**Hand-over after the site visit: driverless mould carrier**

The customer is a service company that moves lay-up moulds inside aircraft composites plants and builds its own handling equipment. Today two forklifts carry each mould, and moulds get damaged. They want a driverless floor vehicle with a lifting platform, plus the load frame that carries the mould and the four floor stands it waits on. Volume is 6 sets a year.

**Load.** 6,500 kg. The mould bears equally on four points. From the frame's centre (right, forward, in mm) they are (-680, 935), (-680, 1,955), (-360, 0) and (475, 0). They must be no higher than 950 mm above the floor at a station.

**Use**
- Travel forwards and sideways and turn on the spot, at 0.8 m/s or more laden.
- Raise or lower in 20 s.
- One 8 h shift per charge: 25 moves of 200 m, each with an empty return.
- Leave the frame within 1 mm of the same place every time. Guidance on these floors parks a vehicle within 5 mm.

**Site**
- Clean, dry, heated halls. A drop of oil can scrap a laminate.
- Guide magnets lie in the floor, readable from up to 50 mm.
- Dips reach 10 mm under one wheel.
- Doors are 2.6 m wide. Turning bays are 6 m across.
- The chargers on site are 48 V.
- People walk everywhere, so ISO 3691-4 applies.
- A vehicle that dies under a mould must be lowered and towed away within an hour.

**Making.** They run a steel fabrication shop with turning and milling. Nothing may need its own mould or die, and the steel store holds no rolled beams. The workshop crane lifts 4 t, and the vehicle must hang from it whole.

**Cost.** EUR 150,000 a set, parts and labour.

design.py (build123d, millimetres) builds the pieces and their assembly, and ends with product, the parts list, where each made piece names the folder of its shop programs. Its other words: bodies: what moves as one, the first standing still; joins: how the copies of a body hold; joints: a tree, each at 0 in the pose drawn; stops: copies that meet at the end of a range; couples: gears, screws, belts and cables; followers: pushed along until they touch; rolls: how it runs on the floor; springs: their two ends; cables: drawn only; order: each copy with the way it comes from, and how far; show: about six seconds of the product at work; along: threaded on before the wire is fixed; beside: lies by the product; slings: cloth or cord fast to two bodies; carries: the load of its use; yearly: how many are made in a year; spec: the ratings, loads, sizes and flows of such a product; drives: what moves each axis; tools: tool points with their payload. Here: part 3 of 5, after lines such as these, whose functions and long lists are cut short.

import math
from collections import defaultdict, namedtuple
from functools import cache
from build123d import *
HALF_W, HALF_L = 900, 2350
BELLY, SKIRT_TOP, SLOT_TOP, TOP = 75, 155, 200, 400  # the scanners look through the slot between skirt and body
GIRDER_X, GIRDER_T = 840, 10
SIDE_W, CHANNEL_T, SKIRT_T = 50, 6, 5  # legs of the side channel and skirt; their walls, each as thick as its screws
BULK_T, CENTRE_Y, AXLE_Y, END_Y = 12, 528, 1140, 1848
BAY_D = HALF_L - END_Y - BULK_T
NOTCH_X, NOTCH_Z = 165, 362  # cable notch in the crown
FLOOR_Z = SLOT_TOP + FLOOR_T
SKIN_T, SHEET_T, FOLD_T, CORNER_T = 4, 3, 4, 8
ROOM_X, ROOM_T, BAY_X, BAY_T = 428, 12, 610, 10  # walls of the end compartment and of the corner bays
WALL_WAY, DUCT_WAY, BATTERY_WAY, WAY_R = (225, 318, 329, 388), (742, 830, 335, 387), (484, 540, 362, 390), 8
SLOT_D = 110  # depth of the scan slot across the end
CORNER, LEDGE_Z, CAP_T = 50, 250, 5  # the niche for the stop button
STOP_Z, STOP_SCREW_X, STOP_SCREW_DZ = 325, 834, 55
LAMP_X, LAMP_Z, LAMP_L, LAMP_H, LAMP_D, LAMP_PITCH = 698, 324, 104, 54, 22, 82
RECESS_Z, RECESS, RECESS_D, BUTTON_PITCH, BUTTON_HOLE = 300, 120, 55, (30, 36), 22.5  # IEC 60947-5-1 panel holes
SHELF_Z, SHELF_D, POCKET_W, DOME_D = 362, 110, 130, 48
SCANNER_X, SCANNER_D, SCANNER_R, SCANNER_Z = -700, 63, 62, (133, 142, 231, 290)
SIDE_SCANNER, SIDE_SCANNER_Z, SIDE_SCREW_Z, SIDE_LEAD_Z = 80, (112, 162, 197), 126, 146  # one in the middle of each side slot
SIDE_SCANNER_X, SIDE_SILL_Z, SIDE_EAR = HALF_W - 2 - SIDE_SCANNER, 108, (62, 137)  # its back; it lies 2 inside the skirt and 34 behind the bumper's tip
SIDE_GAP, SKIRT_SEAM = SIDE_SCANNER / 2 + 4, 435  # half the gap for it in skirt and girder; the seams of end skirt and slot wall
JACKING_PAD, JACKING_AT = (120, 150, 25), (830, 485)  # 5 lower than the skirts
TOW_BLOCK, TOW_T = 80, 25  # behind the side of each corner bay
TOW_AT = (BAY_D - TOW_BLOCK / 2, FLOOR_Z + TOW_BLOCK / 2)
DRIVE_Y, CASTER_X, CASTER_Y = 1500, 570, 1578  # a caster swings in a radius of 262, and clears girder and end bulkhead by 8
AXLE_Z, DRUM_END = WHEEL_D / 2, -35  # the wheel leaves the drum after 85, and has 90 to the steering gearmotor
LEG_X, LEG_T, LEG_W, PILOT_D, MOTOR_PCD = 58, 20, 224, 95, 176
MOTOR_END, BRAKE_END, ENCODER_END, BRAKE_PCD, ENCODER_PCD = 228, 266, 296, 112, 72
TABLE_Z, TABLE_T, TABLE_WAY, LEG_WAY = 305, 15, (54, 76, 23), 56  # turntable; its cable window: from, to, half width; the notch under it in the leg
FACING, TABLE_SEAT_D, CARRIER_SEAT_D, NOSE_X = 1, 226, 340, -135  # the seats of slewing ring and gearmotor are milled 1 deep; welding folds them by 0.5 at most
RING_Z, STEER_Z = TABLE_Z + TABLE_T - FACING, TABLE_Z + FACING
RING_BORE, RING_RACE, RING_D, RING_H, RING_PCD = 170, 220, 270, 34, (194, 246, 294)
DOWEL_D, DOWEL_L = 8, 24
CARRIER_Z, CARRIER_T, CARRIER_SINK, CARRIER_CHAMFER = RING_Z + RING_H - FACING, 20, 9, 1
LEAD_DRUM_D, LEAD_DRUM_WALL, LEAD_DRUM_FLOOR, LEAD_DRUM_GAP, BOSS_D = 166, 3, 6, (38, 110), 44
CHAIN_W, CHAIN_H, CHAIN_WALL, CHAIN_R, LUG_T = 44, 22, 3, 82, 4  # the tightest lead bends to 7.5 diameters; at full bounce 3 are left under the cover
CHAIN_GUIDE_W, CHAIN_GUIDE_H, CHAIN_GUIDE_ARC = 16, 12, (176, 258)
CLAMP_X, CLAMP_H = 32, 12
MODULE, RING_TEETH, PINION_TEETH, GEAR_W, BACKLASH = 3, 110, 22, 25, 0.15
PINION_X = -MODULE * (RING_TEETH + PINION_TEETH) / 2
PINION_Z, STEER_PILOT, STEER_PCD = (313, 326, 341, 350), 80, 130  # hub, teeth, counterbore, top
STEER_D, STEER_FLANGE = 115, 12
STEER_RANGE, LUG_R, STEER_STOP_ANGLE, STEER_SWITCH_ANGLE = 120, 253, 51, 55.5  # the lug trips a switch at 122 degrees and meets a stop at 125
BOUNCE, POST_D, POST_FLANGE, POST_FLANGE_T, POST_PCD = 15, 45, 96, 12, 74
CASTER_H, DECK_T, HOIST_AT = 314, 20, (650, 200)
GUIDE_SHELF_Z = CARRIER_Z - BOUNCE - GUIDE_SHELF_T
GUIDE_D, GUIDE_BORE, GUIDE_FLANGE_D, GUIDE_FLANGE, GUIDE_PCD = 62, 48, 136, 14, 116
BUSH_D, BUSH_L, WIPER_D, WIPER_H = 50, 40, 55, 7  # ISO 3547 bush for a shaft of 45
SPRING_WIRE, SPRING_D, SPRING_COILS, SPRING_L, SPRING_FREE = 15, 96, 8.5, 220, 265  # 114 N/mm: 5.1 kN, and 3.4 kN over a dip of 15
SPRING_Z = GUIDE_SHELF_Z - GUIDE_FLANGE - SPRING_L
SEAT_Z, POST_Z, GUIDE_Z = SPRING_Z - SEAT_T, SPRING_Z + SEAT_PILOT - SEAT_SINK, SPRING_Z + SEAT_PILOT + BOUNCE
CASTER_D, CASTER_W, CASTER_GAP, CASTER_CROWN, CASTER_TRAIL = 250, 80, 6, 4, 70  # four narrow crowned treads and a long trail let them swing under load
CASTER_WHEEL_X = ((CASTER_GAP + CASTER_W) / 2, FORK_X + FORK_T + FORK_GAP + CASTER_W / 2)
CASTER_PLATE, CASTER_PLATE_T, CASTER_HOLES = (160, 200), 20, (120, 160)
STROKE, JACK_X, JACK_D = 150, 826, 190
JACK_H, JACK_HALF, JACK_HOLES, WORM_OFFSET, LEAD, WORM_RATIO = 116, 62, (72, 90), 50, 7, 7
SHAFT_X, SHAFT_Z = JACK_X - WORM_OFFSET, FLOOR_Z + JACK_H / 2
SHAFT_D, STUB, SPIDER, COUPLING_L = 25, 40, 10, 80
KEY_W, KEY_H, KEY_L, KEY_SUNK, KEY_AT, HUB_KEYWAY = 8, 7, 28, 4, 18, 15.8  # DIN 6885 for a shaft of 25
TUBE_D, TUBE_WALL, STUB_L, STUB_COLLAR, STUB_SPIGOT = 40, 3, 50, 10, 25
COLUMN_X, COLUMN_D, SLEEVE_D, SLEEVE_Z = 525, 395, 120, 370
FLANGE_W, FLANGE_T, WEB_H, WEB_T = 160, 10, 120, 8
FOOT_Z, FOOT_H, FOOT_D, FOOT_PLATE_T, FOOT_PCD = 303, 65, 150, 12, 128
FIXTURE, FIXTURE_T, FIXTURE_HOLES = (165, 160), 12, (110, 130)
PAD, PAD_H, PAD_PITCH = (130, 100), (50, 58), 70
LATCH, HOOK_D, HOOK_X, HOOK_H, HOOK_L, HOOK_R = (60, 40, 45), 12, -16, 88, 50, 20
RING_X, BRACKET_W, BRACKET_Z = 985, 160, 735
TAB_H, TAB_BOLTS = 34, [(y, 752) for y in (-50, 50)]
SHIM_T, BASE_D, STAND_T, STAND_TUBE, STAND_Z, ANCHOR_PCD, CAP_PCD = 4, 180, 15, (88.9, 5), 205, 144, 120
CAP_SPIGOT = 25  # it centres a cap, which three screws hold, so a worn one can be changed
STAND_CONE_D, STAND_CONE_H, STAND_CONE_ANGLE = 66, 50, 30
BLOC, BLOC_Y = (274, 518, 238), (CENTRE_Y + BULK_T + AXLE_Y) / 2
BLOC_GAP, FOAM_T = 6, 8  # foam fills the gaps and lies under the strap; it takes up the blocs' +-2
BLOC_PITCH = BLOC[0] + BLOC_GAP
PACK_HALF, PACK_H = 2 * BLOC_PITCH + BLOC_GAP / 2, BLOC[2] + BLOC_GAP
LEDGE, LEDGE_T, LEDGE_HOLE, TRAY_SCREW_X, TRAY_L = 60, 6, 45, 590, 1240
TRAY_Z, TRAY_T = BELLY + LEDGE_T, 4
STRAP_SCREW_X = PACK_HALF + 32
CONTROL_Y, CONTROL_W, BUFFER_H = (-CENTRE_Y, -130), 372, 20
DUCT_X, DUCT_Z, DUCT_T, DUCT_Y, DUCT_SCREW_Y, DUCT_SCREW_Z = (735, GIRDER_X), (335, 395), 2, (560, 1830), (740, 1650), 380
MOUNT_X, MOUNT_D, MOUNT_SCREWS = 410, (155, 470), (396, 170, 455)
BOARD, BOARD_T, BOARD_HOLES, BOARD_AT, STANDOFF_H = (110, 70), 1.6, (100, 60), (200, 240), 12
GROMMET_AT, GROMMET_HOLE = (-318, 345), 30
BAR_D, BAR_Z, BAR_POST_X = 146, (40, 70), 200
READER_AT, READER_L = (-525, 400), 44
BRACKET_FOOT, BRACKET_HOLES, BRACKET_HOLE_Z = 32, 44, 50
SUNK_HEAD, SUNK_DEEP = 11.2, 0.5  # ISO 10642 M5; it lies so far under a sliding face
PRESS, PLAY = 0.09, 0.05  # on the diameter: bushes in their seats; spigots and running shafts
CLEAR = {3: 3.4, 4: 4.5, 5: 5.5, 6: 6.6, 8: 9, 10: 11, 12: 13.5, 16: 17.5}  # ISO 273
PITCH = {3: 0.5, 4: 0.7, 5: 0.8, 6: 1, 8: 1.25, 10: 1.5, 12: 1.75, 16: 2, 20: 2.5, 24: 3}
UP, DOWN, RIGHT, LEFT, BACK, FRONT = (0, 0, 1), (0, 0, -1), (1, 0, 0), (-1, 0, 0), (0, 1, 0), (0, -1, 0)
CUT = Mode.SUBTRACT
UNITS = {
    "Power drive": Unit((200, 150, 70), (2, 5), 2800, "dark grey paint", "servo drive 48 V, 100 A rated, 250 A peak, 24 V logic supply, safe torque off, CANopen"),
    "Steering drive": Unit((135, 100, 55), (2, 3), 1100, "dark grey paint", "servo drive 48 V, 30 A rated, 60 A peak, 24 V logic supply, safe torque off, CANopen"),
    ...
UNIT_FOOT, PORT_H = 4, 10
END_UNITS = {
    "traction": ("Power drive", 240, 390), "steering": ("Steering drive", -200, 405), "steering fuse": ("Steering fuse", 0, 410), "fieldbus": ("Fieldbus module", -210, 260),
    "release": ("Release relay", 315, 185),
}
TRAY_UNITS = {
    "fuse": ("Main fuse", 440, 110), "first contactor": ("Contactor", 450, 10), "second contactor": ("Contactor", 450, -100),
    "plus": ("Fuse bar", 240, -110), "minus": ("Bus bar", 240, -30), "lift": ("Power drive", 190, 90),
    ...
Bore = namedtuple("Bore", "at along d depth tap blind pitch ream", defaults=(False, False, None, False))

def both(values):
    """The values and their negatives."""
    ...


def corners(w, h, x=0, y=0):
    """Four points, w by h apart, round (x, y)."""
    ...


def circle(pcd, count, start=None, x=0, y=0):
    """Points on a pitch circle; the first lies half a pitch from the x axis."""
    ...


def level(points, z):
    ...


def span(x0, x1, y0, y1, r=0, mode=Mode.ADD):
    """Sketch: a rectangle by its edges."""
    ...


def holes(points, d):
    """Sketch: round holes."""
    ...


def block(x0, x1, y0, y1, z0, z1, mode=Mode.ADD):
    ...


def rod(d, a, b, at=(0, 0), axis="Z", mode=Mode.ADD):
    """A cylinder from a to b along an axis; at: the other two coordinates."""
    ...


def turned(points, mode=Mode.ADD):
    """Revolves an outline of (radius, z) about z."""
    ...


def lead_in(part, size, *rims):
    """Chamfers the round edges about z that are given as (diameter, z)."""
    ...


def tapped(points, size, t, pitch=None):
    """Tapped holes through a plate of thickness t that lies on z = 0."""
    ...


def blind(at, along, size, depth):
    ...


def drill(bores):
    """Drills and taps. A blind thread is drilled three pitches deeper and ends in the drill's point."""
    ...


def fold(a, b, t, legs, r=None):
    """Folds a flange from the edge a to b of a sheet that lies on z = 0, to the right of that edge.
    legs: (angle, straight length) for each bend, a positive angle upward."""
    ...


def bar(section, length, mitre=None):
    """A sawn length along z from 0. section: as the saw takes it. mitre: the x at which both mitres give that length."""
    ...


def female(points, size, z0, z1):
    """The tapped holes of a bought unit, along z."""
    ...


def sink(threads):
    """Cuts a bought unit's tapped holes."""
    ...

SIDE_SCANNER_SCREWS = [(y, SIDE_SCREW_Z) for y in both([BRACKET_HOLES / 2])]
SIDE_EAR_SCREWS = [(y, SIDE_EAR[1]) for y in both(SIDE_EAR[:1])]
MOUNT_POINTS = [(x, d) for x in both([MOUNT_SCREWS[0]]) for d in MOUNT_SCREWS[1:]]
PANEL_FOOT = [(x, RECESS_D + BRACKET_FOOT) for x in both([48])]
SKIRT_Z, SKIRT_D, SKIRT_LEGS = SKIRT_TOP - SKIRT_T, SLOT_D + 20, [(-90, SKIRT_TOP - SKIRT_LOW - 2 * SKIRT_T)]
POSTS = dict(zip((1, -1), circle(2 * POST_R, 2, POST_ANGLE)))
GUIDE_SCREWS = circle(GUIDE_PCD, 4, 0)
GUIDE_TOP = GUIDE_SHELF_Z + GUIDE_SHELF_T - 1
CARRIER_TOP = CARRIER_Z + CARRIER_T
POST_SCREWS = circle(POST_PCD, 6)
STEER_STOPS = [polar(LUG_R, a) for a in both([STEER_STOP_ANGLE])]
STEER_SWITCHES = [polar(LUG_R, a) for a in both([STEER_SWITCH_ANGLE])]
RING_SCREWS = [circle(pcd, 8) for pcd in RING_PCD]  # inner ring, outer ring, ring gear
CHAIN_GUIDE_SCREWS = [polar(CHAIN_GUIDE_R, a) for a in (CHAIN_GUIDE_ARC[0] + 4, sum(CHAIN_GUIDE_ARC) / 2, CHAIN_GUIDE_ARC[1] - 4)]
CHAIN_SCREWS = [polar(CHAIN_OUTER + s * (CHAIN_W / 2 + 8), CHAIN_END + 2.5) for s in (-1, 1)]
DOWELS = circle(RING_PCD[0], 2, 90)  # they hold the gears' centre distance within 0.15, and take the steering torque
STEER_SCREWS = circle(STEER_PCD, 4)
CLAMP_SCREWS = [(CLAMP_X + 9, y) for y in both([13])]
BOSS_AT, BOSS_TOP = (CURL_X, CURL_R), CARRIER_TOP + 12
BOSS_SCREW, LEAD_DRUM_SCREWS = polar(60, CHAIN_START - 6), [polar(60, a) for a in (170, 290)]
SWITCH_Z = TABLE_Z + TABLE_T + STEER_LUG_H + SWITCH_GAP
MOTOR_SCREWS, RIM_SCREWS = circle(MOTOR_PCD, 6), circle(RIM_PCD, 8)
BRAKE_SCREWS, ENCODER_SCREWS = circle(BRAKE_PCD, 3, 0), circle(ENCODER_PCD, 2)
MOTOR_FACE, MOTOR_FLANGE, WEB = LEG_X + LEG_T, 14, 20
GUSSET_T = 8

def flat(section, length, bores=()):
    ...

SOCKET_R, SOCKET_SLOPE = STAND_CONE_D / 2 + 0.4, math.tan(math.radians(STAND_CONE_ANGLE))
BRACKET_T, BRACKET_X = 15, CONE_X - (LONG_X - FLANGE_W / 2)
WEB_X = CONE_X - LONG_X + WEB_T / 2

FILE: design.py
@cache
def make_locator_roof():
    with BuildPart() as p:
        with BuildSketch():
            span(WEB_X, BRACKET_X + 12, WEB_T - BRACKET_W / 2, BRACKET_W / 2 - WEB_T)
        extrude(amount=WEB_T)
    return p.part


@cache
def make_locator_tab():
    """Two bolts hold the bracket to the web by it while it is set to its cone and welded."""
    with BuildPart() as p:
        with BuildSketch():
            span(WEB_T - BRACKET_W / 2, BRACKET_W / 2 - WEB_T, BRACKET_Z, BRACKET_Z + TAB_H)
            holes(TAB_BOLTS, CLEAR[10])
        extrude(amount=WEB_T)
    return p.part


@cache
def make_fixture_base():
    with BuildPart() as p:
        with BuildSketch():
            RectangleRounded(*FIXTURE, 6)
            holes(corners(*FIXTURE_HOLES), CLEAR[10])
        extrude(amount=FIXTURE_T)
    return p.part


PAD_SECTION = {"type": "rect", "w": PAD[0], "h": PAD[1]}
PAD_SCREWS, PAD_SINK, PAD_SINK_D = circle(PAD_PITCH, 2, 0), 28, 22
RISER_TAPS = [blind((*at, PAD_H[0]), DOWN, 10, 24) for at in PAD_SCREWS]


@cache
def make_pad_riser():
    return flat(PAD_SECTION, PAD_H[0], RISER_TAPS)


@cache
def make_mould_pad():
    """Polyurethane grips the mould with 0.5 g and more; the brakes give 0.27 g at most."""
    with BuildPart() as p:
        bar(PAD_SECTION, PAD_H[1])
        with Locations(*((*at, PAD_H[1]) for at in PAD_SCREWS)):
            CounterBoreHole(CLEAR[10] / 2, PAD_SINK_D / 2, PAD_SINK)
    return p.part


LATCH_SECTION, LATCH_SCREW_Z = {"type": "rect", "w": LATCH[0], "h": LATCH[1]}, 28
LATCH_BORES = [Bore((HOOK_X, 0, LATCH[2]), DOWN, HOOK_D + 0.2, LATCH[2]), Bore((HOOK_X, -LATCH[1] / 2, LATCH_SCREW_Z), BACK, 8, LATCH[1] / 2, tap=True)]


@cache
def make_latch_block():
    return flat(LATCH_SECTION, LATCH[2], LATCH_BORES)


@cache
def make_latch_hook():
    with BuildPart() as p:
        with BuildLine(Plane.XZ):
            FilletPolyline((0, 0), (0, HOOK_H), (HOOK_L, HOOK_H), radius=HOOK_R)
        with BuildSketch():
            Circle(HOOK_D / 2)
        sweep()
    return p.part


@cache
def make_load_ring_block():
    """The origin lies on the ring's pivot."""
    with BuildPart() as p:
        with BuildSketch(Plane.YZ):
            RectangleRounded(44, 46, 6)
            Circle(9, mode=CUT)
        extrude(amount=24, both=True)
    return p.part


@cache
def make_load_ring():
    with BuildPart() as p:
        with BuildLine(Plane.XZ):
            FilletPolyline((0, 0), (56, 0), (56, -72), radius=22)
            ThreePointArc((56, -72), (0, -128), (-56, -72))
            FilletPolyline((-56, -72), (-56, 0), (0, 0), radius=22)
        with BuildSketch(Plane.YZ):
            Circle(9)
        sweep()
    return p.part


# ================================================================ pedestals
ANCHORS, CAP_SCREWS = circle(ANCHOR_PCD, 4, 0), circle(CAP_PCD, 3, 0)


def base_disc(d, t):
    with BuildPart() as p:
        with BuildSketch():
            Circle(d / 2)
            holes(ANCHORS + [(0, 0)], 15)
        extrude(amount=t)
    return p.part


@cache
def make_pedestal_shim():
    return base_disc(BASE_D - 2, SHIM_T)


@cache
def make_pedestal_base():
    return base_disc(BASE_D, STAND_T)


STAND_SECTION = {"type": "tube", "d": STAND_TUBE[0], "wall": STAND_TUBE[1]}
STAND_TUBE_L = STAND_Z - SHIM_T - 2 * STAND_T
STAND_TAPS = [*tapped(CAP_SCREWS, 8, STAND_T), Bore((0, 0, STAND_T), DOWN, CAP_SPIGOT, STAND_T, ream=True)]


@cache
def make_pedestal_tube():
    return flat(STAND_SECTION, STAND_TUBE_L)


@cache
def make_pedestal_flange():
    with BuildPart() as p:
        with BuildSketch():
            Circle(FOOT_D / 2)
        extrude(amount=STAND_T)
        drill(STAND_TAPS)
    return p.part


CAP_SINK = 9


def pedestal_cap(part):
    rod(FOOT_D, 0, STAND_T)
    rod(CAP_SPIGOT - PLAY, -12, 0)
    lead_in(part, 1, (FOOT_D, STAND_T), (CAP_SPIGOT - PLAY, -12))
    with Locations(*((*at, STAND_T) for at in CAP_SCREWS)):
        CounterBoreHole(CLEAR[8] / 2, 7.5, CAP_SINK)


@cache
def make_flat_cap():
    with BuildPart() as p:
        pedestal_cap(p)
    return p.part


@cache
def make_cone_cap():
    radius = lambda h: STAND_CONE_D / 2 - h * SOCKET_SLOPE
    top = STAND_T + STAND_CONE_H
    with BuildPart() as p:
        pedestal_cap(p)
        turned([(0, STAND_T), (radius(0), STAND_T), (radius(STAND_CONE_H - 2), top - 2), (2, top), (0, top)])
    return p.part


# ================================================================ battery and electrics
BLOC_POLES = [(x, BLOC[1] / 2 - 50) for x in (-85, 85)]
POLE_H = 14


@cache
def make_battery():
    with BuildPart() as p:
        with BuildSketch():
            RectangleRounded(BLOC[0], BLOC[1], 8)
        extrude(amount=BLOC[2])
        chamfer(p.edges().filter_by(Plane.XY), 4)
        for at in BLOC_POLES:
            rod(28, BLOC[2], BLOC[2] + POLE_H, at)
    return p.part


TRAY_SCREWS = corners(2 * TRAY_SCREW_X, AXLE_Y - CENTRE_Y - BULK_T - 2 * LEDGE_HOLE)
STRAP_SCREWS = [(x, 0) for x in both([STRAP_SCREW_X])]
STRING_FUSE_SCREWS, STRING_FUSE_STUD = [(0, -22), (0, 22)], (BLOC_PITCH / 2 - BLOC_POLES[1][0], 25, 45)
STRAP_TAPS = tapped(STRING_FUSE_SCREWS, 4, FOLD_T)


@cache
def make_battery_tray():
    x, y, lip = TRAY_L / 2, BLOC[1] / 2 + BLOC_GAP - FOLD_T, PACK_HALF + 5
    with BuildPart() as p:
        with BuildSketch():
            span(-lip, lip, -y, y)
            for s in (-1, 1):  # ears for the screws, with a relief beside each lip
                span(s * (lip + 6), s * x, -y - 20, y + 20, 5)
                span(s * lip, s * x, 6 - y, y - 6)
            holes(TRAY_SCREWS, CLEAR[6] + 1)
            holes(STRAP_SCREWS, CLEAR[8] + 1)
        extrude(amount=FOLD_T)
        for a, b in (((-lip, -y), (lip, -y)), ((lip, y), (-lip, y))):
            fold(a, b, FOLD_T, [(90, 50)])
    return p.part


@cache
def make_battery_strap():
    x = PACK_HALF - FOLD_T
    foot_l = STRAP_SCREW_X + 16 - x - 3 * FOLD_T
    with BuildPart() as p:
        with BuildSketch():
            span(-x, x, -30, 30)
        extrude(amount=FOLD_T)
        for a, b in (((x, -30), (x, 30)), ((-x, 30), (-x, -30))):
            fold(a, b, FOLD_T, [(-90, PACK_H - 3 * FOLD_T), (90, foot_l)])
        for at in STRAP_SCREWS:
            rod(CLEAR[8], -PACK_H, FOLD_T - PACK_H, at, mode=CUT)
        drill(STRAP_TAPS)
    return p.part


@cache
def make_battery_spacer():
    """As squeezed between two blocs, or a bloc and the strap's leg."""
    with BuildPart() as p:
        block(-BLOC_GAP / 2, BLOC_GAP / 2, -30, 30, 20, BLOC[2] - 20)
    return p.part


@cache
def make_tray_pad():
    """As squeezed between the blocs and a lip of the tray."""
    with BuildPart() as p:
        block(20 - PACK_HALF, PACK_HALF - 20, -BLOC_GAP / 2, BLOC_GAP / 2, 20, 50)
    return p.part


@cache
def make_strap_pad():
    """It is stuck under the strap, and drawn free, 2 into the blocs' lids."""
    with BuildPart() as p:
        block(20 - PACK_HALF, PACK_HALF - 20, -15, 15, -FOAM_T, 0)
    return p.part


@cache
def make_string_fuse():
    x, y, z = STRING_FUSE_STUD
    with BuildPart() as p:
        block(-70, 70, -15, 15, 0, 62)
        with BuildSketch():
            RectangleRounded(30, 56, 4)
            holes(STRING_FUSE_SCREWS, CLEAR[4])
        extrude(amount=UNIT_FOOT)
        for s in (-1, 1):
            rod(18, 15, y, (s * x, z), "Y")
    return p.part


def unit_holes(name, x=0, y=0):
    length, width, _ = UNITS[name].size
    return corners(length + 18, width - 20, x, y) if width > 60 else [(x + s * (length / 2 + 9), y) for s in (-1, 1)]


def unit_ports(name):
    """The tops of a cased unit's terminals, row by row."""
    (length, width, height), (rows, columns) = UNITS[name].size, UNITS[name].ports
    return [((i - (columns - 1) / 2) * length / columns, (j - (rows - 1) / 2) * width / 2, height + PORT_H) for j in range(rows) for i in range(columns)]


def cased(name):
    length, width, height = UNITS[name].size
    with BuildPart() as p:
        with BuildSketch():
            RectangleRounded(length + 32, width, 4)
            holes(unit_holes(name), CLEAR[4])
        extrude(amount=UNIT_FOOT)
        with BuildSketch():
            RectangleRounded(length, width, 4)
        extrude(amount=height)
        for x, y, z in unit_ports(name):
            rod(18, height, z, (x, y))
    return p.part


@cache
def make_power_drive():
    return cased("Power drive")


@cache
def make_steering_drive():
    return cased("Steering drive")


@cache
def make_fieldbus_module():
    return cased("Fieldbus module")


@cache
def make_safety_controller():
    return cased("Safety controller")


@cache
def make_navigation_computer():
    return cased("Navigation computer")


@cache
def make_gyro():
    return cased("Gyro")


@cache
def make_converter():
    return cased("Converter")


@cache
def make_contactor():
    return cased("Contactor")


@cache
def make_precharge_unit():
    return cased("Precharge unit")


@cache
def make_main_fuse():
    return cased("Main fuse")


@cache
def make_branch_fuse():
    return cased("Charge fuse")


@cache
def make_release_battery():
    return cased("Release battery")


@cache
def make_release_relay():
    return cased("Release relay")


@cache
def make_bus_bar():
    return cased("Bus bar")


@cache
def make_fuse_bar():
    return cased("Fuse bar")


BUFFERS = corners(2 * TRAY_SCREW_X, CONTROL_Y[1] - CONTROL_Y[0] - 2 * LEDGE_HOLE)
CONTROL_TAPS = tapped([at for unit in TRAY_UNITS.values() for at in unit_holes(*unit)], 4, TRAY_T)


@cache
def make_control_tray():
    x, y = TRAY_L / 2, CONTROL_W / 2 - 2 * TRAY_T
    with BuildPart() as p:
        with BuildSketch():
            span(-x, x, -y, y)
            holes(BUFFERS, CLEAR[6] + 1)
        extrude(amount=TRAY_T)
        for a, b in (((-x, -y), (x, -y)), ((x, -y), (x, y)), ((x, y), (-x, y)), ((-x, y), (-x, -y))):
            fold(a, b, TRAY_T, [(90, 68)])
        drill(CONTROL_TAPS)
    return p.part


BUFFER_THREADS = [*female([(0, 0)], 6, BUFFER_H, BUFFER_H - 8), {"male": True, "d": 6, "pitch": PITCH[6], "from": [0, 0, 0], "to": [0, 0, -10]}]


@cache
def make_buffer():
    with BuildPart() as p:
        rod(25, 0, BUFFER_H)
        rod(6, -10, 0)
        sink(BUFFER_THREADS[:1])
    return p.part


DUCT_W, DUCT_L = DUCT_X[1] - DUCT_X[0], DUCT_Y[1] - DUCT_Y[0]
DUCT_HOLES = [y - sum(DUCT_Y) / 2 for y in DUCT_SCREW_Y]


@cache
def make_cable_duct():
    """The tall wall, on +x, is screwed to the girder."""
    x, y = DUCT_W / 2 - 2 * DUCT_T, DUCT_L / 2
    with BuildPart() as p:
        with BuildSketch():
            span(-x, x, -y, y)
            with GridLocations(70, 200, 2, 7):  # slots for cable ties
                SlotOverall(12, 4, rotation=90, mode=CUT)
        extrude(amount=DUCT_T)
        fold((x, -y), (x, y), DUCT_T, [(90, DUCT_Z[1] - DUCT_Z[0] - 2 * DUCT_T)])
        fold((-x, y), (-x, -y), DUCT_T, [(90, 28)])
        for at in DUCT_HOLES:
            rod(CLEAR[5], x, DUCT_W / 2, (at, DUCT_SCREW_Z - DUCT_Z[0]), "X", CUT)
    return p.part


BOARD_POINTS = corners(*BOARD_HOLES, *BOARD_AT)
MOUNT_BORES = [*tapped([at for unit in END_UNITS.values() for at in unit_holes(*unit)], 4, TRAY_T), *(Bore((*at, TRAY_T), DOWN, 4.2, TRAY_T) for at in BOARD_POINTS)]


@cache
def make_mounting_plate():
    with BuildPart() as p:
        with BuildSketch():
            span(-MOUNT_X, MOUNT_X, *MOUNT_D, 5)
            holes(MOUNT_POINTS, CLEAR[6])
            holes([GROMMET_AT], GROMMET_HOLE)
        extrude(amount=TRAY_T)
        drill(MOUNT_BORES)
    return p.part

@cache
def make_grommet():
    with BuildPart() as p:
        turned([(0, -3), (GROMMET_HOLE / 2 - 0.5, -3), (GROMMET_HOLE / 2 + 1, 0), (0, 0)])
        rod(GROMMET_HOLE, 0, TRAY_T)
        rod(GROMMET_HOLE + 6, TRAY_T, TRAY_T + 2)
        rod(GROMMET_HOLE - 8, -3, TRAY_T + 2, mode=CUT)
    return p.part


@cache
def make_edge_guard(way, t):
    """It lines a cable window in a wall of thickness t; the origin lies in the window's middle."""
    with BuildPart() as p:
        for grow, z0, z1, mode in ((1, -2, 0, Mode.ADD), (0, 0, t, Mode.ADD), (5, t, t + 2, Mode.ADD), (-2, -2, t + 2, CUT)):
            with BuildSketch(Plane.XY.offset(z0)):
                RectangleRounded(way[1] - way[0] + 2 * grow, way[3] - way[2] + 2 * grow, WAY_R + grow)
            extrude(amount=z1 - z0, mode=mode)
    return p.part


@cache
def make_notch_guard():
    """A U-strip on the floor of an end bulkhead's cable notch."""
    with BuildPart() as p:
        block(1 - NOTCH_X, NOTCH_X - 1, -8, 2, -2, BULK_T + 2)
        block(-NOTCH_X, NOTCH_X, -8, 0, 0, BULK_T, CUT)
    return p.part


@cache
def make_output_board():
    with BuildPart() as p:
        with BuildSketch():
            Rectangle(*BOARD)
            holes(corners(*BOARD_HOLES), 3.2)
        extrude(amount=BOARD_T)
    return p.part


def upright(width, height, t):
    """An angle: its face lies on y = 0, and its foot on z = 0 points to +y."""
    with BuildSketch() as sole:
        span(-width / 2, width / 2, 2 * t, BRACKET_FOOT + 14)
    extrude(sole.sketch, amount=t)
    fold((-width / 2, 2 * t), (width / 2, 2 * t), t, [(90, height - 2 * t)])


@cache
def make_sensor_bracket():
    with BuildPart() as p:
        upright(68, BRACKET_HOLE_Z + 18, FOLD_T)
        for x in both([BRACKET_HOLES / 2]):
            rod(CLEAR[6], 0, FOLD_T, (x, BRACKET_FOOT), mode=CUT)
            rod(CLEAR[5], 0, FOLD_T, (x, BRACKET_HOLE_Z), "Y", CUT)
    return p.part


BUTTONS = [(i * BUTTON_PITCH[0] / 2, RECESS_Z - FLOOR_Z + j * BUTTON_PITCH[1]) for j in (-1, 0, 1) for i in (-1, 1)]
SERVICE_Z, KEY_Z = RECESS_Z - 18, RECESS_Z + 37
SERVICE_HOLES, KEY_HOLE = [(x, SERVICE_Z - FLOOR_Z) for x in (-27, 27)], (0, KEY_Z - FLOOR_Z)


def recess_plate(openings):
    with BuildPart() as p:
        upright(RECESS + 10, RECESS_Z + RECESS / 2 + 5 - FLOOR_Z, SHEET_T)
        for x, depth in PANEL_FOOT:
            rod(CLEAR[6], 0, SHEET_T, (x, depth - RECESS_D), mode=CUT)
        for at, d in openings:
            rod(d, 0, SHEET_T, at, "Y", CUT)
    return p.part


@cache
def make_button_plate():
    return recess_plate([(at, BUTTON_HOLE) for at in BUTTONS])


@cache
def make_service_plate():
    """For the isolator, the charging socket and the brake release key at the far end."""
    return recess_plate([*((at, 32.5) for at in SERVICE_HOLES), (KEY_HOLE, BUTTON_HOLE)])


SHROUD = {"type": "box", "w": RECESS, "h": RECESS, "wall": 2, "r": 4}
SHROUD_L = RECESS_D - SKIN_T - 0.5


@cache
def make_recess_shroud():
    return flat(SHROUD, SHROUD_L)


def neck(d, pitch, z0, z1, male=True):
    return [{"male": male, "d": d, "pitch": pitch, "from": [0, 0, z0], "to": [0, 0, z1]}]


BUTTON_NECK, CONTACT_L = 14, 42


@cache
def make_push_button():
    with BuildPart() as p:
        rod(22, -BUTTON_NECK, 0)
        rod(29, 0, 7)
        rod(22, 7, 10)
        lead_in(p, 1.5, (29, 7))
    return p.part


@cache
def make_release_key_switch():
    """Left opens both traction brakes for towing, right opens the lift motor's brake for winding; the key comes out only in the middle."""
    with BuildPart() as p:
        rod(22, -BUTTON_NECK, 0)
        rod(29, 0, 7)
        rod(20, 7, 18)
        lead_in(p, 1.5, (29, 7))
        block(-1, 1, -5, 5, 8, 18, CUT)
    return p.part


@cache
def make_stop_collar():
    with BuildPart() as p:
        rod(22, -BUTTON_NECK, 0)
        rod(44, 0, 2)
        rod(29, 2, 16)
        rod(18, 4, 16, mode=CUT)
    return p.part


@cache
def make_stop_mushroom():
    with BuildPart() as p:
        rod(18, 4, 22)
        rod(26, 20, 30)
        rod(38, 30, 42)
        fillet(p.faces().sort_by(Axis.Z)[-1].edges(), 7)
    return p.part


@cache
def make_contact_block():
    """Its ring nut bears on z = 0."""
    with BuildPart() as p:
        rod(28, -12, 0)
        rod(27, -CONTACT_L, -12)
        rod(22, -12, 0, mode=CUT)
    return p.part


SERVICE_L = 55


@cache
def make_isolator():
    with BuildPart() as p:
        block(-25, 25, -32, 32, -SERVICE_L, 0)
        rod(32, 0, 16)
        rod(14, 16, 24)
        block(-5, 5, -14, 14, 24, 42)
    return p.part


@cache
def make_charging_socket():
    with BuildPart() as p:
        rod(48, -SERVICE_L, 0)
        rod(32, 0, 30)
        for at in circle(14, 2):
            rod(9, 8, 30, at, mode=CUT)
        for at in circle(20, 2, 0):  # pilot contacts
            rod(3, 16, 30, at, mode=CUT)
    return p.part


def sensor_threads(z):
    return [{"male": False, "d": 5, "pitch": PITCH[5], "from": [x, 0, z], "to": [x, -12, z]} for x in both([BRACKET_HOLES / 2])]


SCANNER_THREADS, READER_THREADS = sensor_threads(FLOOR_Z + BRACKET_HOLE_Z), sensor_threads(BRACKET_HOLE_Z)
SIDE_SCANNER_THREADS = sensor_threads(SIDE_SCREW_Z)


@cache
def make_scanner_body():
    """Its back lies on y = 0."""
    low, window, head, top = SCANNER_Z
    with BuildPart() as p:
        rod(2 * SCANNER_R, low, window, (0, -SCANNER_R))
        rod(2 * SCANNER_R, head, top, (0, -SCANNER_R))
        block(-40, 40, -SCANNER_R, 0, head, top)
        block(-26, 26, -14, 0, low, head)
        block(-20, 20, -2 * SCANNER_R, 5 - 2 * SCANNER_R, top - 24, top - 4, CUT)  # status display
        sink(SCANNER_THREADS)
    return p.part


@cache
def make_scanner_window():
    _, window, head, _ = SCANNER_Z
    with BuildPart() as p:
        turned([(0, window), (SCANNER_R - 10, window), (SCANNER_R - 2, head - 25), (SCANNER_R - 2, head), (0, head)])
        block(-SCANNER_R, SCANNER_R, SCANNER_R - 14, SCANNER_R, window, head, CUT)
    return p.part


@cache
def make_side_scanner_body():
    """The body shades the corner scanners along the sides; this one looks along the slot and sees a whole side. Its back lies on y = 0."""
    with BuildPart() as p:
        with BuildSketch(Plane.XY.offset(SIDE_SCANNER_Z[0])):
            span(-SIDE_SCANNER / 2, SIDE_SCANNER / 2, -SIDE_SCANNER, 0)
        extrude(amount=SIDE_SCANNER_Z[1] - SIDE_SCANNER_Z[0])
        fillet(p.edges().filter_by(Axis.Z).group_by(Axis.Y)[0], 30)
        sink(SIDE_SCANNER_THREADS)
    return p.part


SIDE_STEP = GIRDER_X - SIDE_SCANNER_X
SIDE_BRACKET_HOLES = [
    *(Bore((*at, SHEET_T), DOWN, CLEAR[5], SHEET_T) for at in SIDE_SCANNER_SCREWS), *(Bore((*at, SIDE_STEP + SHEET_T), DOWN, CLEAR[6], SHEET_T) for at in SIDE_EAR_SCREWS),
]


@cache
def make_side_scanner_bracket():
    """It holds the scanner back in the girder's window."""
    half, low, top = SIDE_GAP - SHEET_T, SIDE_SCANNER_Z[0], SIDE_SCANNER_Z[1] + 2
    with BuildPart() as p:
        with BuildSketch():
            span(-half, half, low, top)
            holes([(0, SIDE_LEAD_Z)], 18)  # for the plug
        extrude(amount=SHEET_T)
        for a, b in (((half, low), (half, top)), ((-half, top), (-half, low))):
            fold(a, b, SHEET_T, [(90, SIDE_STEP - 3 * SHEET_T), (-90, 24)])
        drill(SIDE_BRACKET_HOLES)
    return p.part


@cache
def make_side_scanner_window():
    _, low, top = SIDE_SCANNER_Z
    with BuildPart() as p:
        turned([(0, low), (SIDE_SCANNER / 2 - 10, low), (SIDE_SCANNER / 2 - 4, top), (0, top)])
    return p.part


@cache
def make_barcode_reader():
    """It looks upward; its back lies on y = 0."""
    with BuildPart() as p:
        block(-32, 32, -READER_L, 0, 30, 96)
        block(-22, 22, -36, -8, 94, 96, CUT)
        sink(READER_THREADS)
    return p.part


make_load_sensor = make_barcode_reader


@cache
def make_lamp_base():
    with BuildPart() as p:
        with BuildSketch():
            SlotOverall(LAMP_L, LAMP_H)
        extrude(amount=LAMP_D - 5)
        with Locations(*((x, 0, LAMP_D - 5) for x in both([LAMP_PITCH / 2]))):
            CounterBoreHole(CLEAR[4] / 2, 4.5, 6)
    return p.part


@cache
def make_lamp_lens():
    with BuildPart() as p:
        with BuildSketch():
            RectangleRounded(64, 34, 5)
        extrude(amount=3)
        rod(18, 3, 5)
    return p.part


ANTENNA_PLUG = 32


@cache
def make_antenna():
    with BuildPart() as p:
        rod(DOME_D, 0, 38)
        fillet(p.faces().sort_by(Axis.Z)[-1].edges(), 20)
        rod(16, -16, 0)
        rod(12, -ANTENNA_PLUG, -16)
    return p.part


@cache
def make_magnet_sensor():
    with BuildPart() as p:
        with BuildSketch():
            RectangleRounded(540, 56, 5)
        extrude(amount=BAR_Z[1] - BAR_Z[0])
        with Locations(*((x, 0, 0) for x in both([BAR_POST_X]))):
            Hole(CLEAR[8] / 2)
    return p.part


BAR_POST, BAR_POST_L = {"type": "round", "d": 25}, SLOT_TOP - BAR_Z[1]
BAR_POST_TAPS = [blind((0, 0, 0), UP, 8, 20), blind((0, 0, BAR_POST_L), DOWN, 8, 20)]


@cache
def make_sensor_post():
    return flat(BAR_POST, BAR_POST_L, BAR_POST_TAPS)


# ================================================================ standard fasteners
CAP_HEAD = {3: 5.5, 4: 7, 5: 8.5, 6: 10, 8: 13, 10: 16, 12: 18, 16: 24}
BUTTON_HEAD = {5: (9.5, 2.75), 6: (10.5, 3.3), 8: (14, 4.4), 10: (17.5, 5.5)}
HEXAGON = {8: (13, 5.3), 10: (16, 6.4), 12: (18, 7.5), 16: (24, 10)}


def hexagon(across, z0, z1, mode=Mode.ADD):
    with BuildSketch(Plane.XY.offset(z0)) as shape:
        RegularPolygon(across / 2, 6, major_radius=False)
    extrude(shape.sketch, amount=z1 - z0, mode=mode)


@cache
def make_cap_screw(d, length):
    with BuildPart() as p:
        rod(d, -length, 0)
        rod(CAP_HEAD[d], 0, d)
        hexagon(0.8 * d, d / 2, d, CUT)
    return p.part


@cache
def make_button_screw(d, length):
    across, high = BUTTON_HEAD[d]
    with BuildPart() as p:
        turned([(0, -length), (d / 2, -length), (d / 2, 0), (across / 2, 0), (across / 2, 0.15 * high), (0.4 * across, 0.6 * high), (0.42 * d, high), (0, high)])
        hexagon(0.6 * d, 0.3 * high, high, CUT)
    return p.part


@cache
def make_sunk_screw(d, length):
    with BuildPart() as p:
        turned([(0, -length), (d / 2, -length), (d / 2, (d - SUNK_HEAD) / 2), (SUNK_HEAD / 2, 0), (0, 0)])
        hexagon(0.6 * d, -0.4 * d, 0, CUT)
    return p.part


@cache
def make_hex_bolt(d, length):
    with BuildPart() as p:
        rod(d, -length, 0)
        hexagon(HEXAGON[d][0], 0, HEXAGON[d][1])
    return p.part


@cache
def make_nut(d, across, high):
    with BuildPart() as p:
        hexagon(across, 0, high)
        rod(d, 0, high, mode=CUT)
    return p.part


LOCKING_NUT = {4: (7, 3.2, 5), 5: (8, 4.7, 6.2), 8: (13, 6.8, 9.2), 16: (24, 14.8, 19.6)}  # across the flats; heights of the hexagon and over the insert


@cache
def make_locking_nut(d):
    across, body, high = LOCKING_NUT[d]
    with BuildPart() as p:
        hexagon(across, 0, body)
        turned([(0, body), (0.47 * across, body), (0.4 * across, high), (0, high)])
        rod(d, 0, high, mode=CUT)
    return p.part


@cache
def make_washer(bore, across, high):
    with BuildPart() as p:
        rod(across, 0, high)
        rod(bore, 0, high, mode=CUT)
    return p.part


@cache
def make_floor_anchor():
    top = SHIM_T + STAND_T
    with BuildPart() as p:
        rod(12, 0, top + 20)
        rod(24, top, top + 2.5)
        hexagon(18, top + 2.5, top + 13)
    return p.part


# ================================================================ where each copy stands, and the order of work
places, bodies, joins = defaultdict(list), defaultdict(list), []
joints, stops, couples, springs, drives, wheels, slings = [], [], [], [], [], [], []
FASTENERS = {"Cap screw": "ISO4762", "Button screw": "ISO7380", "Hex bolt": "ISO4017", "Sunk screw": "ISO10642"}
ENDS = {"near": Pos(0, -HALF_L, 0), "far": Rot(0, 0, 180) * Pos(0, -HALF_L, 0)}


def facing(origin, z_dir, x_dir=None):
    return Location(Plane(origin, x_dir=x_dir, z_dir=z_dir))


def across(depth, t):
    """A plate of thickness t, drawn in (x, height), stands across the vehicle from that depth on."""
    return facing((0, depth + t, 0), FRONT, RIGHT)


def along(x, t, side=1):
    """A plate drawn in (y, height) stands along the vehicle, from x outward on that side."""
    return facing((x if side > 0 else -x - t, 0, 0), RIGHT, BACK)


def flipped(side, z, t):
    """A plate that lies on height z as drawn on the right, and turned over on the left."""
    return Pos(0, 0, z) if side > 0 else Pos(0, 0, z + t) * Rot(0, 180, 0)


class Bench:
    """Sets copies down in one frame and on one body, and writes down the steps."""

    def __init__(self, frame, body, steps):
        self.frame, self.body, self.steps = frame, body, steps

    def at(self, place=Location(), body=None):
        return Bench(self.frame * place, body or self.body, self.steps)

    def aside(self, name, place=Location(), body=None):
        """A bench for a group that is built before it goes in."""
        self.steps.append({"group": name, "steps": []})
        return Bench(self.frame * place, body or self.body, self.steps[-1]["steps"])

    def point(self, *p):
        return [round(v, 3) + 0.0 for v in (self.frame * Pos(*p)).position]

    def way(self, v):
        return [round(a - b, 3) + 0.0 for a, b in zip(self.point(*v), self.point(0, 0, 0))]

    def copy(self, name, place=Location(), body=None):
        places[name].append(self.frame * place)
        bodies[body or self.body].append(f"{name}-{len(places[name])}")
        return bodies[body or self.body][-1]

    def step(self, copies, way=UP, travel=400):
        """way: the side that they come from, or a list of moves from their place outward."""
        self.steps.append({"put": copies, **({"path": [self.way(v) for v in way]} if isinstance(way, list) else {"from": self.way(way), "travel": travel})})
        return copies

    def put(self, name, place=Location(), way=UP, travel=400, body=None, **held):
        """One copy in one step. held: the kind of join, with the copies that it is joined to."""
        copy = self.step([self.copy(name, place, body)], way, travel)[0]
        joins.extend([copy, other, kind] for kind, others in held.items() for other in others)
        return copy

    def screws(self, kind, d, length, points, way=UP, travel=None):
        """Screws in tapped holes are set with medium threadlocker."""
        return self.step([self.copy(f"{kind} M{d}x{length}", facing(p, way)) for p in points], way, travel or length + 2)

    def nuts(self, name, points, way):
        return self.step([self.copy(name, facing(p, way)) for p in points], way, 18)

    def joint(self, name, kind, on, at, axis, **more):
        joints.append({"name": name, "type": kind, "on": on, "moves": name, "at": self.point(*at), "axis": self.way(axis), **more})


def upright_at(points, depth):
    return [(x, depth, z) for x, z in points]


def weld_chassis(shop):
    """Fillet and butt seams, MAG. Returns a guide shelf of each end."""
    b = shop.aside("chassis weldment")
    girders = [b.put("Side girder", along(GIRDER_X, GIRDER_T))]
    inner = {}
    for end, frame in ENDS.items():
        for name, y in (("Centre bulkhead", CENTRE_Y), ("Axle bulkhead", AXLE_Y)):
            inner[end, y] = b.at(frame).put(name, facing((0, HALF_L - y - BULK_T, 0), BACK, LEFT), weld=girders)
    girders.append(b.put("Side girder", along(GIRDER_X, GIRDER_T, -1), LEFT, weld=inner.values()))
    b.put("Lift bed", facing((GIRDER_X, 0, FLOOR_Z), LEFT, BACK), weld=girders)
    ledge = lambda y, s: facing((-s * GIRDER_X, y, BELLY), (s, 0, 0), (0, s, 0))
    b.put("Ledge", ledge(CONTROL_Y[0], 1), DOWN, weld=[*girders, inner["near", CENTRE_Y]])
    b.put("Ledge", ledge(CONTROL_Y[1], -1), DOWN, weld=girders)
    channels, skirts, shelves, lined = [], defaultdict(list), {}, {}
    for end, frame in ENDS.items():
        e = b.at(frame)
        e.put("Ledge", ledge(HALF_L - AXLE_Y, 1), DOWN, weld=[*girders, inner[end, AXLE_Y]])
        e.put("Ledge", ledge(HALF_L - CENTRE_Y - BULK_T, -1), DOWN, weld=[*girders, inner[end, CENTRE_Y]])
        girder = [girders[end == "far"]]
        channels.append(e.put("Side channel", facing((HALF_W, HALF_L + END_Y, (TOP + SLOT_TOP) / 2), FRONT, UP), RIGHT, weld=girder))
        for y, own in ((END_Y, False), (-SIDE_GAP, True)):
            skirts[own == (end == "near")].append(e.put("Side skirt", facing((HALF_W, HALF_L + y, SKIRT_TOP), FRONT, LEFT), RIGHT, weld=girder))
        e.put("Scanner sill", Pos(0, HALF_L, 0) * along(HALF_W - SKIRT_T, SKIRT_T), RIGHT, weld=[pair[-1] for pair in skirts.values()])
    for end, frame in ENDS.items():
        e = b.at(frame)
        bulkhead = e.put("End bulkhead", across(BAY_D, BULK_T), FRONT, weld=girders + channels + skirts[end == "near"])
        bay = e.at(Pos(0, HALF_L - DRIVE_Y, 0))
        for s in (-1, 1):
            walls = [bulkhead, inner[end, AXLE_Y]]
            deck = bay.put("Fixed deck", flipped(s, CASTER_H, DECK_T), weld=[*walls, girders[(s < 0) == (end == "near")]])
            rib = bay.put("Deck rib", along(ROOM_X, ROOM_T, s), weld=[*walls, deck])
            shelves[end] = bay.put("Guide shelf", Pos(0, 0, GUIDE_SHELF_Z) * Rot(0, 0, 90 - 90 * s), weld=[rib, walls[s > 0]])
        floor = e.put("End floor", Pos(0, 0, SLOT_TOP), FRONT, weld=[bulkhead])
        in_slot = Pos(0, 0, (SKIRT_TOP + SLOT_TOP) / 2)
        slot = e.put("Slot wall", in_slot * across(SLOT_D, FOLD_T), DOWN, weld=[floor])
        slot_corners = {s: e.put("Slot corner", in_slot * Rot(0, 90 - 90 * s, 0) * across(SLOT_D, FOLD_T), DOWN, weld=[floor, bulkhead]) for s in (-1, 1)}
        for s in (-1, 1):
            room = e.put("Compartment wall", along(ROOM_X, ROOM_T, s), weld=[floor, bulkhead])
            wall = e.put("Bay wall", along(BAY_X, BAY_T, s), weld=[floor, bulkhead])
            lined[end, s] = room, wall, bulkhead
            side = e.put("Corner side", along(HALF_W - CORNER_T, CORNER_T, s), (s, 0, 0), weld=[floor, bulkhead])
            e.put("Tow block", along(HALF_W - CORNER_T - TOW_T, TOW_T, s) * Pos(*TOW_AT, 0), weld=[side, floor, bulkhead])
            caps = [e.put("Corner cap", Pos(s * HALF_W, 0, 0) * flipped(s, z, CAP_T), FRONT, weld=[side]) for z in (LEDGE_Z, TOP - CAP_T)]
            e.put("Stop plate", Pos(0, 0, STOP_Z) * Rot(0, 90 - 90 * s, 0) * across(SKIN_T, SHEET_T), weld=caps)
            e.put("Lamp bracket", Pos(s * LAMP_X, 0, 0) * across(LAMP_D, SHEET_T), weld=[wall])
            if s > 0:
                e.put("Antenna shelf", Pos(COLUMN_X, 0, SHELF_Z - FOLD_T), weld=[room, wall])
                e.put("Guide lid", Pos(COLUMN_X, 0, TOP - CAP_T), weld=[room, wall, bulkhead])
        e.put("End skirt", Pos(0, 0, SKIRT_Z), DOWN, weld=[slot])
        for s, name in ((-1, "Scanner corner skirt"), (1, "Antenna corner skirt")):
            e.put(name, Pos(0, 0, SKIRT_Z), DOWN, weld=[slot_corners[s], bulkhead])
            e.put("Jacking pad", Pos(s * JACKING_AT[0], JACKING_AT[1], BELLY - JACKING_PAD[2]), DOWN, weld=[bulkhead, girders[(s < 0) == (end == "near")]])
    shop.step(["@chassis weldment"])
    for end, frame in ENDS.items():
        e, front = shop.at(frame), across(BAY_D, BULK_T)
        middle = lambda way, s=1: Pos(s * (way[0] + way[1]) / 2, (way[2] + way[3]) / 2, 0)
        for s in (-1, 1):
            e.put("Room edge guard", along(ROOM_X, ROOM_T, s) * middle(WALL_WAY), RIGHT, 30, snap=[lined[end, s][0]])
            e.put("Bay edge guard", along(BAY_X, BAY_T, s) * middle(WALL_WAY), RIGHT, 30, snap=[lined[end, s][1]])
            e.put("Duct edge guard", front * middle(DUCT_WAY, s), FRONT, 30, snap=[lined[end, s][2]])
            e.put("Battery edge guard", across(HALF_L - CENTRE_Y - BULK_T, BULK_T) * middle(BATTERY_WAY, s), FRONT, 30, snap=[inner[end, CENTRE_Y]])
        e.put("Notch guard", front * Pos(0, NOTCH_Z, 0), UP, 30, glue=[lined[end, 1][2]])
    return shelves


def fit_casters(bay, end):
    for s in (-1, 1):
        c = bay.at(Pos(s * CASTER_X, DRIVE_Y - CASTER_Y, 0) * Rot(0, 0, 180 * (end == "far")))
        name = f"{end} {'left' if c.point(0, 0, 0)[0] < 0 else 'right'} caster"
        row = [c.copy("Caster wheel", Pos(x, CASTER_TRAIL, CASTER_D / 2) * Rot(0, 90, 0), f"{name} wheel") for x in both(CASTER_WHEEL_X)]
        c.step([c.copy("Caster plate"), c.copy("Caster fork", body=name), *row], DOWN)
        for x, y in corners(*CASTER_HOLES):
            c.put("Locking nut M16", facing((x, y, CASTER_H - CASTER_PLATE_T), DOWN), [(0, math.copysign(145, y), 0), (0, 0, -400)])
        c.screws("Cap screw", 16, 65, level(corners(*CASTER_HOLES), CASTER_H + DECK_T))
        c.joint(name, "hinge", bay.body, (0, 0, 290), UP)
        c.joint(f"{name} wheel", "hinge", name, (0, CASTER_TRAIL, CASTER_D / 2), RIGHT)
        wheels.append([f"{name} wheel", row[0]])


def fit_drive(bay, end, shelf):
    """A sprung, steered drive wheel."""
    carrier, steering, wheel = f"{end} suspension", f"{end} steering", f"{end} wheel"
    guides = {}
    for s in (-1, 1):
        g = bay.aside(f"{end} guide {s + 2}", Pos(*POSTS[s], 0))
        guides[s] = g.put("Post guide")
        g.put("Post bush", Pos(0, 0, GUIDE_Z + WIPER_H), DOWN, 60, press=[guides[s]])
        g.put("Post wiper", Pos(0, 0, GUIDE_Z), DOWN, 20, press=[guides[s]])
        g.put("Post bush", Pos(0, 0, GUIDE_TOP - BUSH_L), UP, 60, press=[guides[s]])
        bay.step([f"@{end} guide {s + 2}"], DOWN)
        bay.at(Pos(*POSTS[s], 0)).screws("Cap screw", 10, 35, level(GUIDE_SCREWS, GUIDE_SHELF_Z - GUIDE_FLANGE), DOWN)

    m = bay.aside(f"{end} drive", body=steering)
    table = m.put("Turntable", Pos(0, 0, TABLE_Z))
    leg = m.put("Wheel leg", along(LEG_X, LEG_T), DOWN, weld=[table])
    for y in (-LEG_W / 2, LEG_W / 2 - GUSSET_T):
        m.put("Leg gusset", Pos(MOTOR_FACE, 0, TABLE_Z) * across(y, GUSSET_T), RIGHT, weld=[table, leg])
    m.put("Steering lug", Pos(-LUG_R, 0, TABLE_Z + TABLE_T), weld=[table])

    w = m.at(Pos(0, 0, AXLE_Z) * Rot(0, 90, 0))
    _, drum, sun = w.step([w.copy("Hub spindle"), w.copy("Hub drum", body=wheel), w.copy("Hub sun", body=f"{end} rotor")], DOWN)
    motor = w.step([w.copy("Traction motor"), w.copy("Traction rotor", body=f"{end} rotor")])
    w.screws("Cap screw", 12, 50, level(MOTOR_SCREWS, MOTOR_FACE + MOTOR_FLANGE))
    w.put("Traction brake", travel=100)
    w.screws("Cap screw", 6, 50, level(BRAKE_SCREWS, BRAKE_END))
    w.put("Traction encoder", travel=60)
    w.screws("Cap screw", 4, 12, level(ENCODER_SCREWS, BRAKE_END + 3))
    _, tyre = w.step([w.copy("Wheel centre", body=wheel), w.copy("Tyre", body=wheel)], DOWN)
    w.at(body=wheel).screws("Cap screw", 10, 35, level(RIM_SCREWS, 0), DOWN)

    g = m.at(Pos(PINION_X, 0, 0))
    p = g.at(Rot(0, 0, 180 / PINION_TEETH), f"{end} pinion")
    servo = g.step([g.copy("Steering gearmotor"), p.copy("Steering output")], DOWN)
    g.screws("Cap screw", 8, 25, level(STEER_SCREWS, STEER_Z - STEER_FLANGE), DOWN)
    pinion = p.put("Pinion", travel=60)
    p.put("Large washer M10", Pos(0, 0, PINION_Z[2]), travel=30)
    p.screws("Button screw", 10, 20, [(0, 0, PINION_Z[2] + 2.5)])
    r = m.at(Pos(0, 0, RING_Z))
    for at in DOWELS:
        r.put("Dowel", Pos(*at, -DOWEL_L / 2), travel=30, press=[table])
    r.step([r.copy("Slewing inner ring"), r.copy("Slewing outer ring", body=carrier)])
    r.screws("Cap screw", 8, 35, level(RING_SCREWS[0], RING_H - 13))
    r.put("Lead clamp", travel=60)
    r.screws("Cap screw", 5, 20, level(CLAMP_SCREWS, CLAMP_H))

    c = m.aside(f"{end} carrier", Pos(0, 0, CARRIER_Z), carrier)
    plate = c.put("Carrier")
    ring = c.put("Ring gear", Pos(0, 0, FACING - GEAR_W), DOWN)
    c.screws("Cap screw", 8, 30, level(RING_SCREWS[2], CARRIER_T - CARRIER_SINK))
    c.screws("Cap screw", 10, 20, level(STEER_STOPS, 0), DOWN)
    c.nuts("Switch nut", level(STEER_SWITCHES, CARRIER_T), UP)
    c.step([c.copy("Proximity switch", Pos(*at, SWITCH_Z - CARRIER_Z)) for at in STEER_SWITCHES], travel=50)
    c.put("Chain guide", Pos(0, 0, CARRIER_T), travel=40)
    c.screws("Cap screw", 5, 20, level(CHAIN_GUIDE_SCREWS, CARRIER_T + CHAIN_GUIDE_H))
    m.step([f"@{end} carrier"])
    m.at(body=carrier).screws("Cap screw", 8, 30, level(RING_SCREWS[1], CARRIER_TOP - CARRIER_SINK))
    r.put("Lead drum", travel=100)
    r.screws("Cap screw", 5, 16, level(LEAD_DRUM_SCREWS, LEAD_DRUM_FLOOR))
    chain, _ = m.step([m.copy("Energy chain", Pos(0, 0, CARRIER_TOP), carrier), m.copy("Chain bracket", Pos(0, 0, BOSS_TOP))], travel=60)
    m.at(body=carrier).screws("Cap screw", 5, 12, level(CHAIN_SCREWS, CARRIER_TOP + CHAIN_WALL))
    m.screws("Cap screw", 5, 80, [(*BOSS_SCREW, BOSS_TOP + LUG_T)])
    slings.append([chain, carrier, steering])  # fast at both ends; its bend rolls, and the lug meets its stop before it is taut
    bay.step([f"@{end} drive"], travel=490)

    for s in (-1, 1):
        q = bay.at(Pos(*POSTS[s], 0), carrier)
        q.put("Suspension post")
        q.screws("Button screw", 10, 30, level(POST_SCREWS, CARRIER_TOP + POST_FLANGE_T))
        spring = q.put("Suspension spring", Pos(0, 0, SPRING_Z), DOWN)
        seat_copy = q.put("Spring seat", Pos(0, 0, SEAT_Z), DOWN)
        q.screws("Hex bolt", 16, 70, [(0, 0, SEAT_Z)], DOWN)
        springs.append({"copy": spring, "from": [carrier, q.point(0, 0, SPRING_Z)], "to": [bay.body, q.point(0, 0, SPRING_Z + SPRING_L)]})

    axle = RIGHT if end == "near" else LEFT
    # The springs press the wheel on the floor, and the floor holds this joint; it drops below 0 only over a dip
    bay.joint(carrier, "slide", bay.body, (*POSTS[1], GUIDE_SHELF_Z), UP, range=[-BOUNCE, BOUNCE], holds_by="load")
    bay.joint(steering, "hinge", carrier, (0, 0, CARRIER_Z - RING_H / 2), UP, range=[-STEER_RANGE, STEER_RANGE])
    bay.joint(f"{end} pinion", "hinge", steering, (PINION_X, 0, TABLE_Z), UP)
    bay.joint(wheel, "hinge", steering, (0, 0, AXLE_Z), axle)
    bay.joint(f"{end} rotor", "hinge", steering, (150, 0, AXLE_Z), axle)
    stops.extend([{"joint": carrier, "at": -BOUNCE, "between": [plate, shelf]}, {"joint": carrier, "at": BOUNCE, "between": [seat_copy, guides[1]]}])
    couples.append({"follows": f"{end} pinion", "drive": steering, "ratio": RING_TEETH / PINION_TEETH, "between": [pinion, ring]})
    couples.append({"follows": f"{end} rotor", "drive": wheel, "ratio": -47, "between": [sun, drum], "unit": True})
    # steering: the gear's 120 Nm x 5 is the peak; traction: 9.5 Nm x 47 x 0.8
    drives.append({"joint": steering, "by": servo, "rated": 400, "peak": 600, "speed": 30})
    drives.append({"joint": wheel, "by": motor, "rated": 355, "peak": 800, "speed": 382, "brake": True})
    wheels.append([wheel, tyre])


def fit_shaft(b, name, tube, length, way, travel):
    """A tube with a keyed stub welded into each end; it runs along +y from the bench's origin."""
    s = b.aside(name)
    pipe = s.put(tube, facing((0, STUB_L + STUB_COLLAR, 0), BACK, LEFT))
    stubs = [s.put("Shaft stub", facing((0, 0, 0), BACK, LEFT), FRONT, 60, weld=[pipe]), s.put("Shaft stub", facing((0, length, 0), FRONT, RIGHT), BACK, 60, weld=[pipe])]
    s.step([s.copy("Key", Pos(0, y, SHAFT_D / 2 - KEY_SUNK)) for y in (KEY_AT, length - KEY_AT)], travel=20)
    b.step([f"@{name}"], way, travel)
    return stubs


def fit_run(b, name, tube, reach, source):
    """Coupling, shaft and coupling, outward along +y from a gearbox at the bench's origin. Returns the outer coupling."""
    first = b.put("Coupling", Pos(0, reach[0] - SPIDER / 2, 0), BACK, 60, clamp=[source])
    stubs = fit_shaft(b.at(Pos(0, reach[0], 0)), name, tube, reach[1] - reach[0], BACK, HALF_L)
    joins.append([first, stubs[0], "clamp"])
    return b.put("Coupling", Pos(0, reach[1] + SPIDER / 2, 0), BACK, 60, clamp=[stubs[1]])


LIMIT_AT = facing((SHAFT_X, JACK_D - JACK_HALF, SHAFT_Z), FRONT, RIGHT)
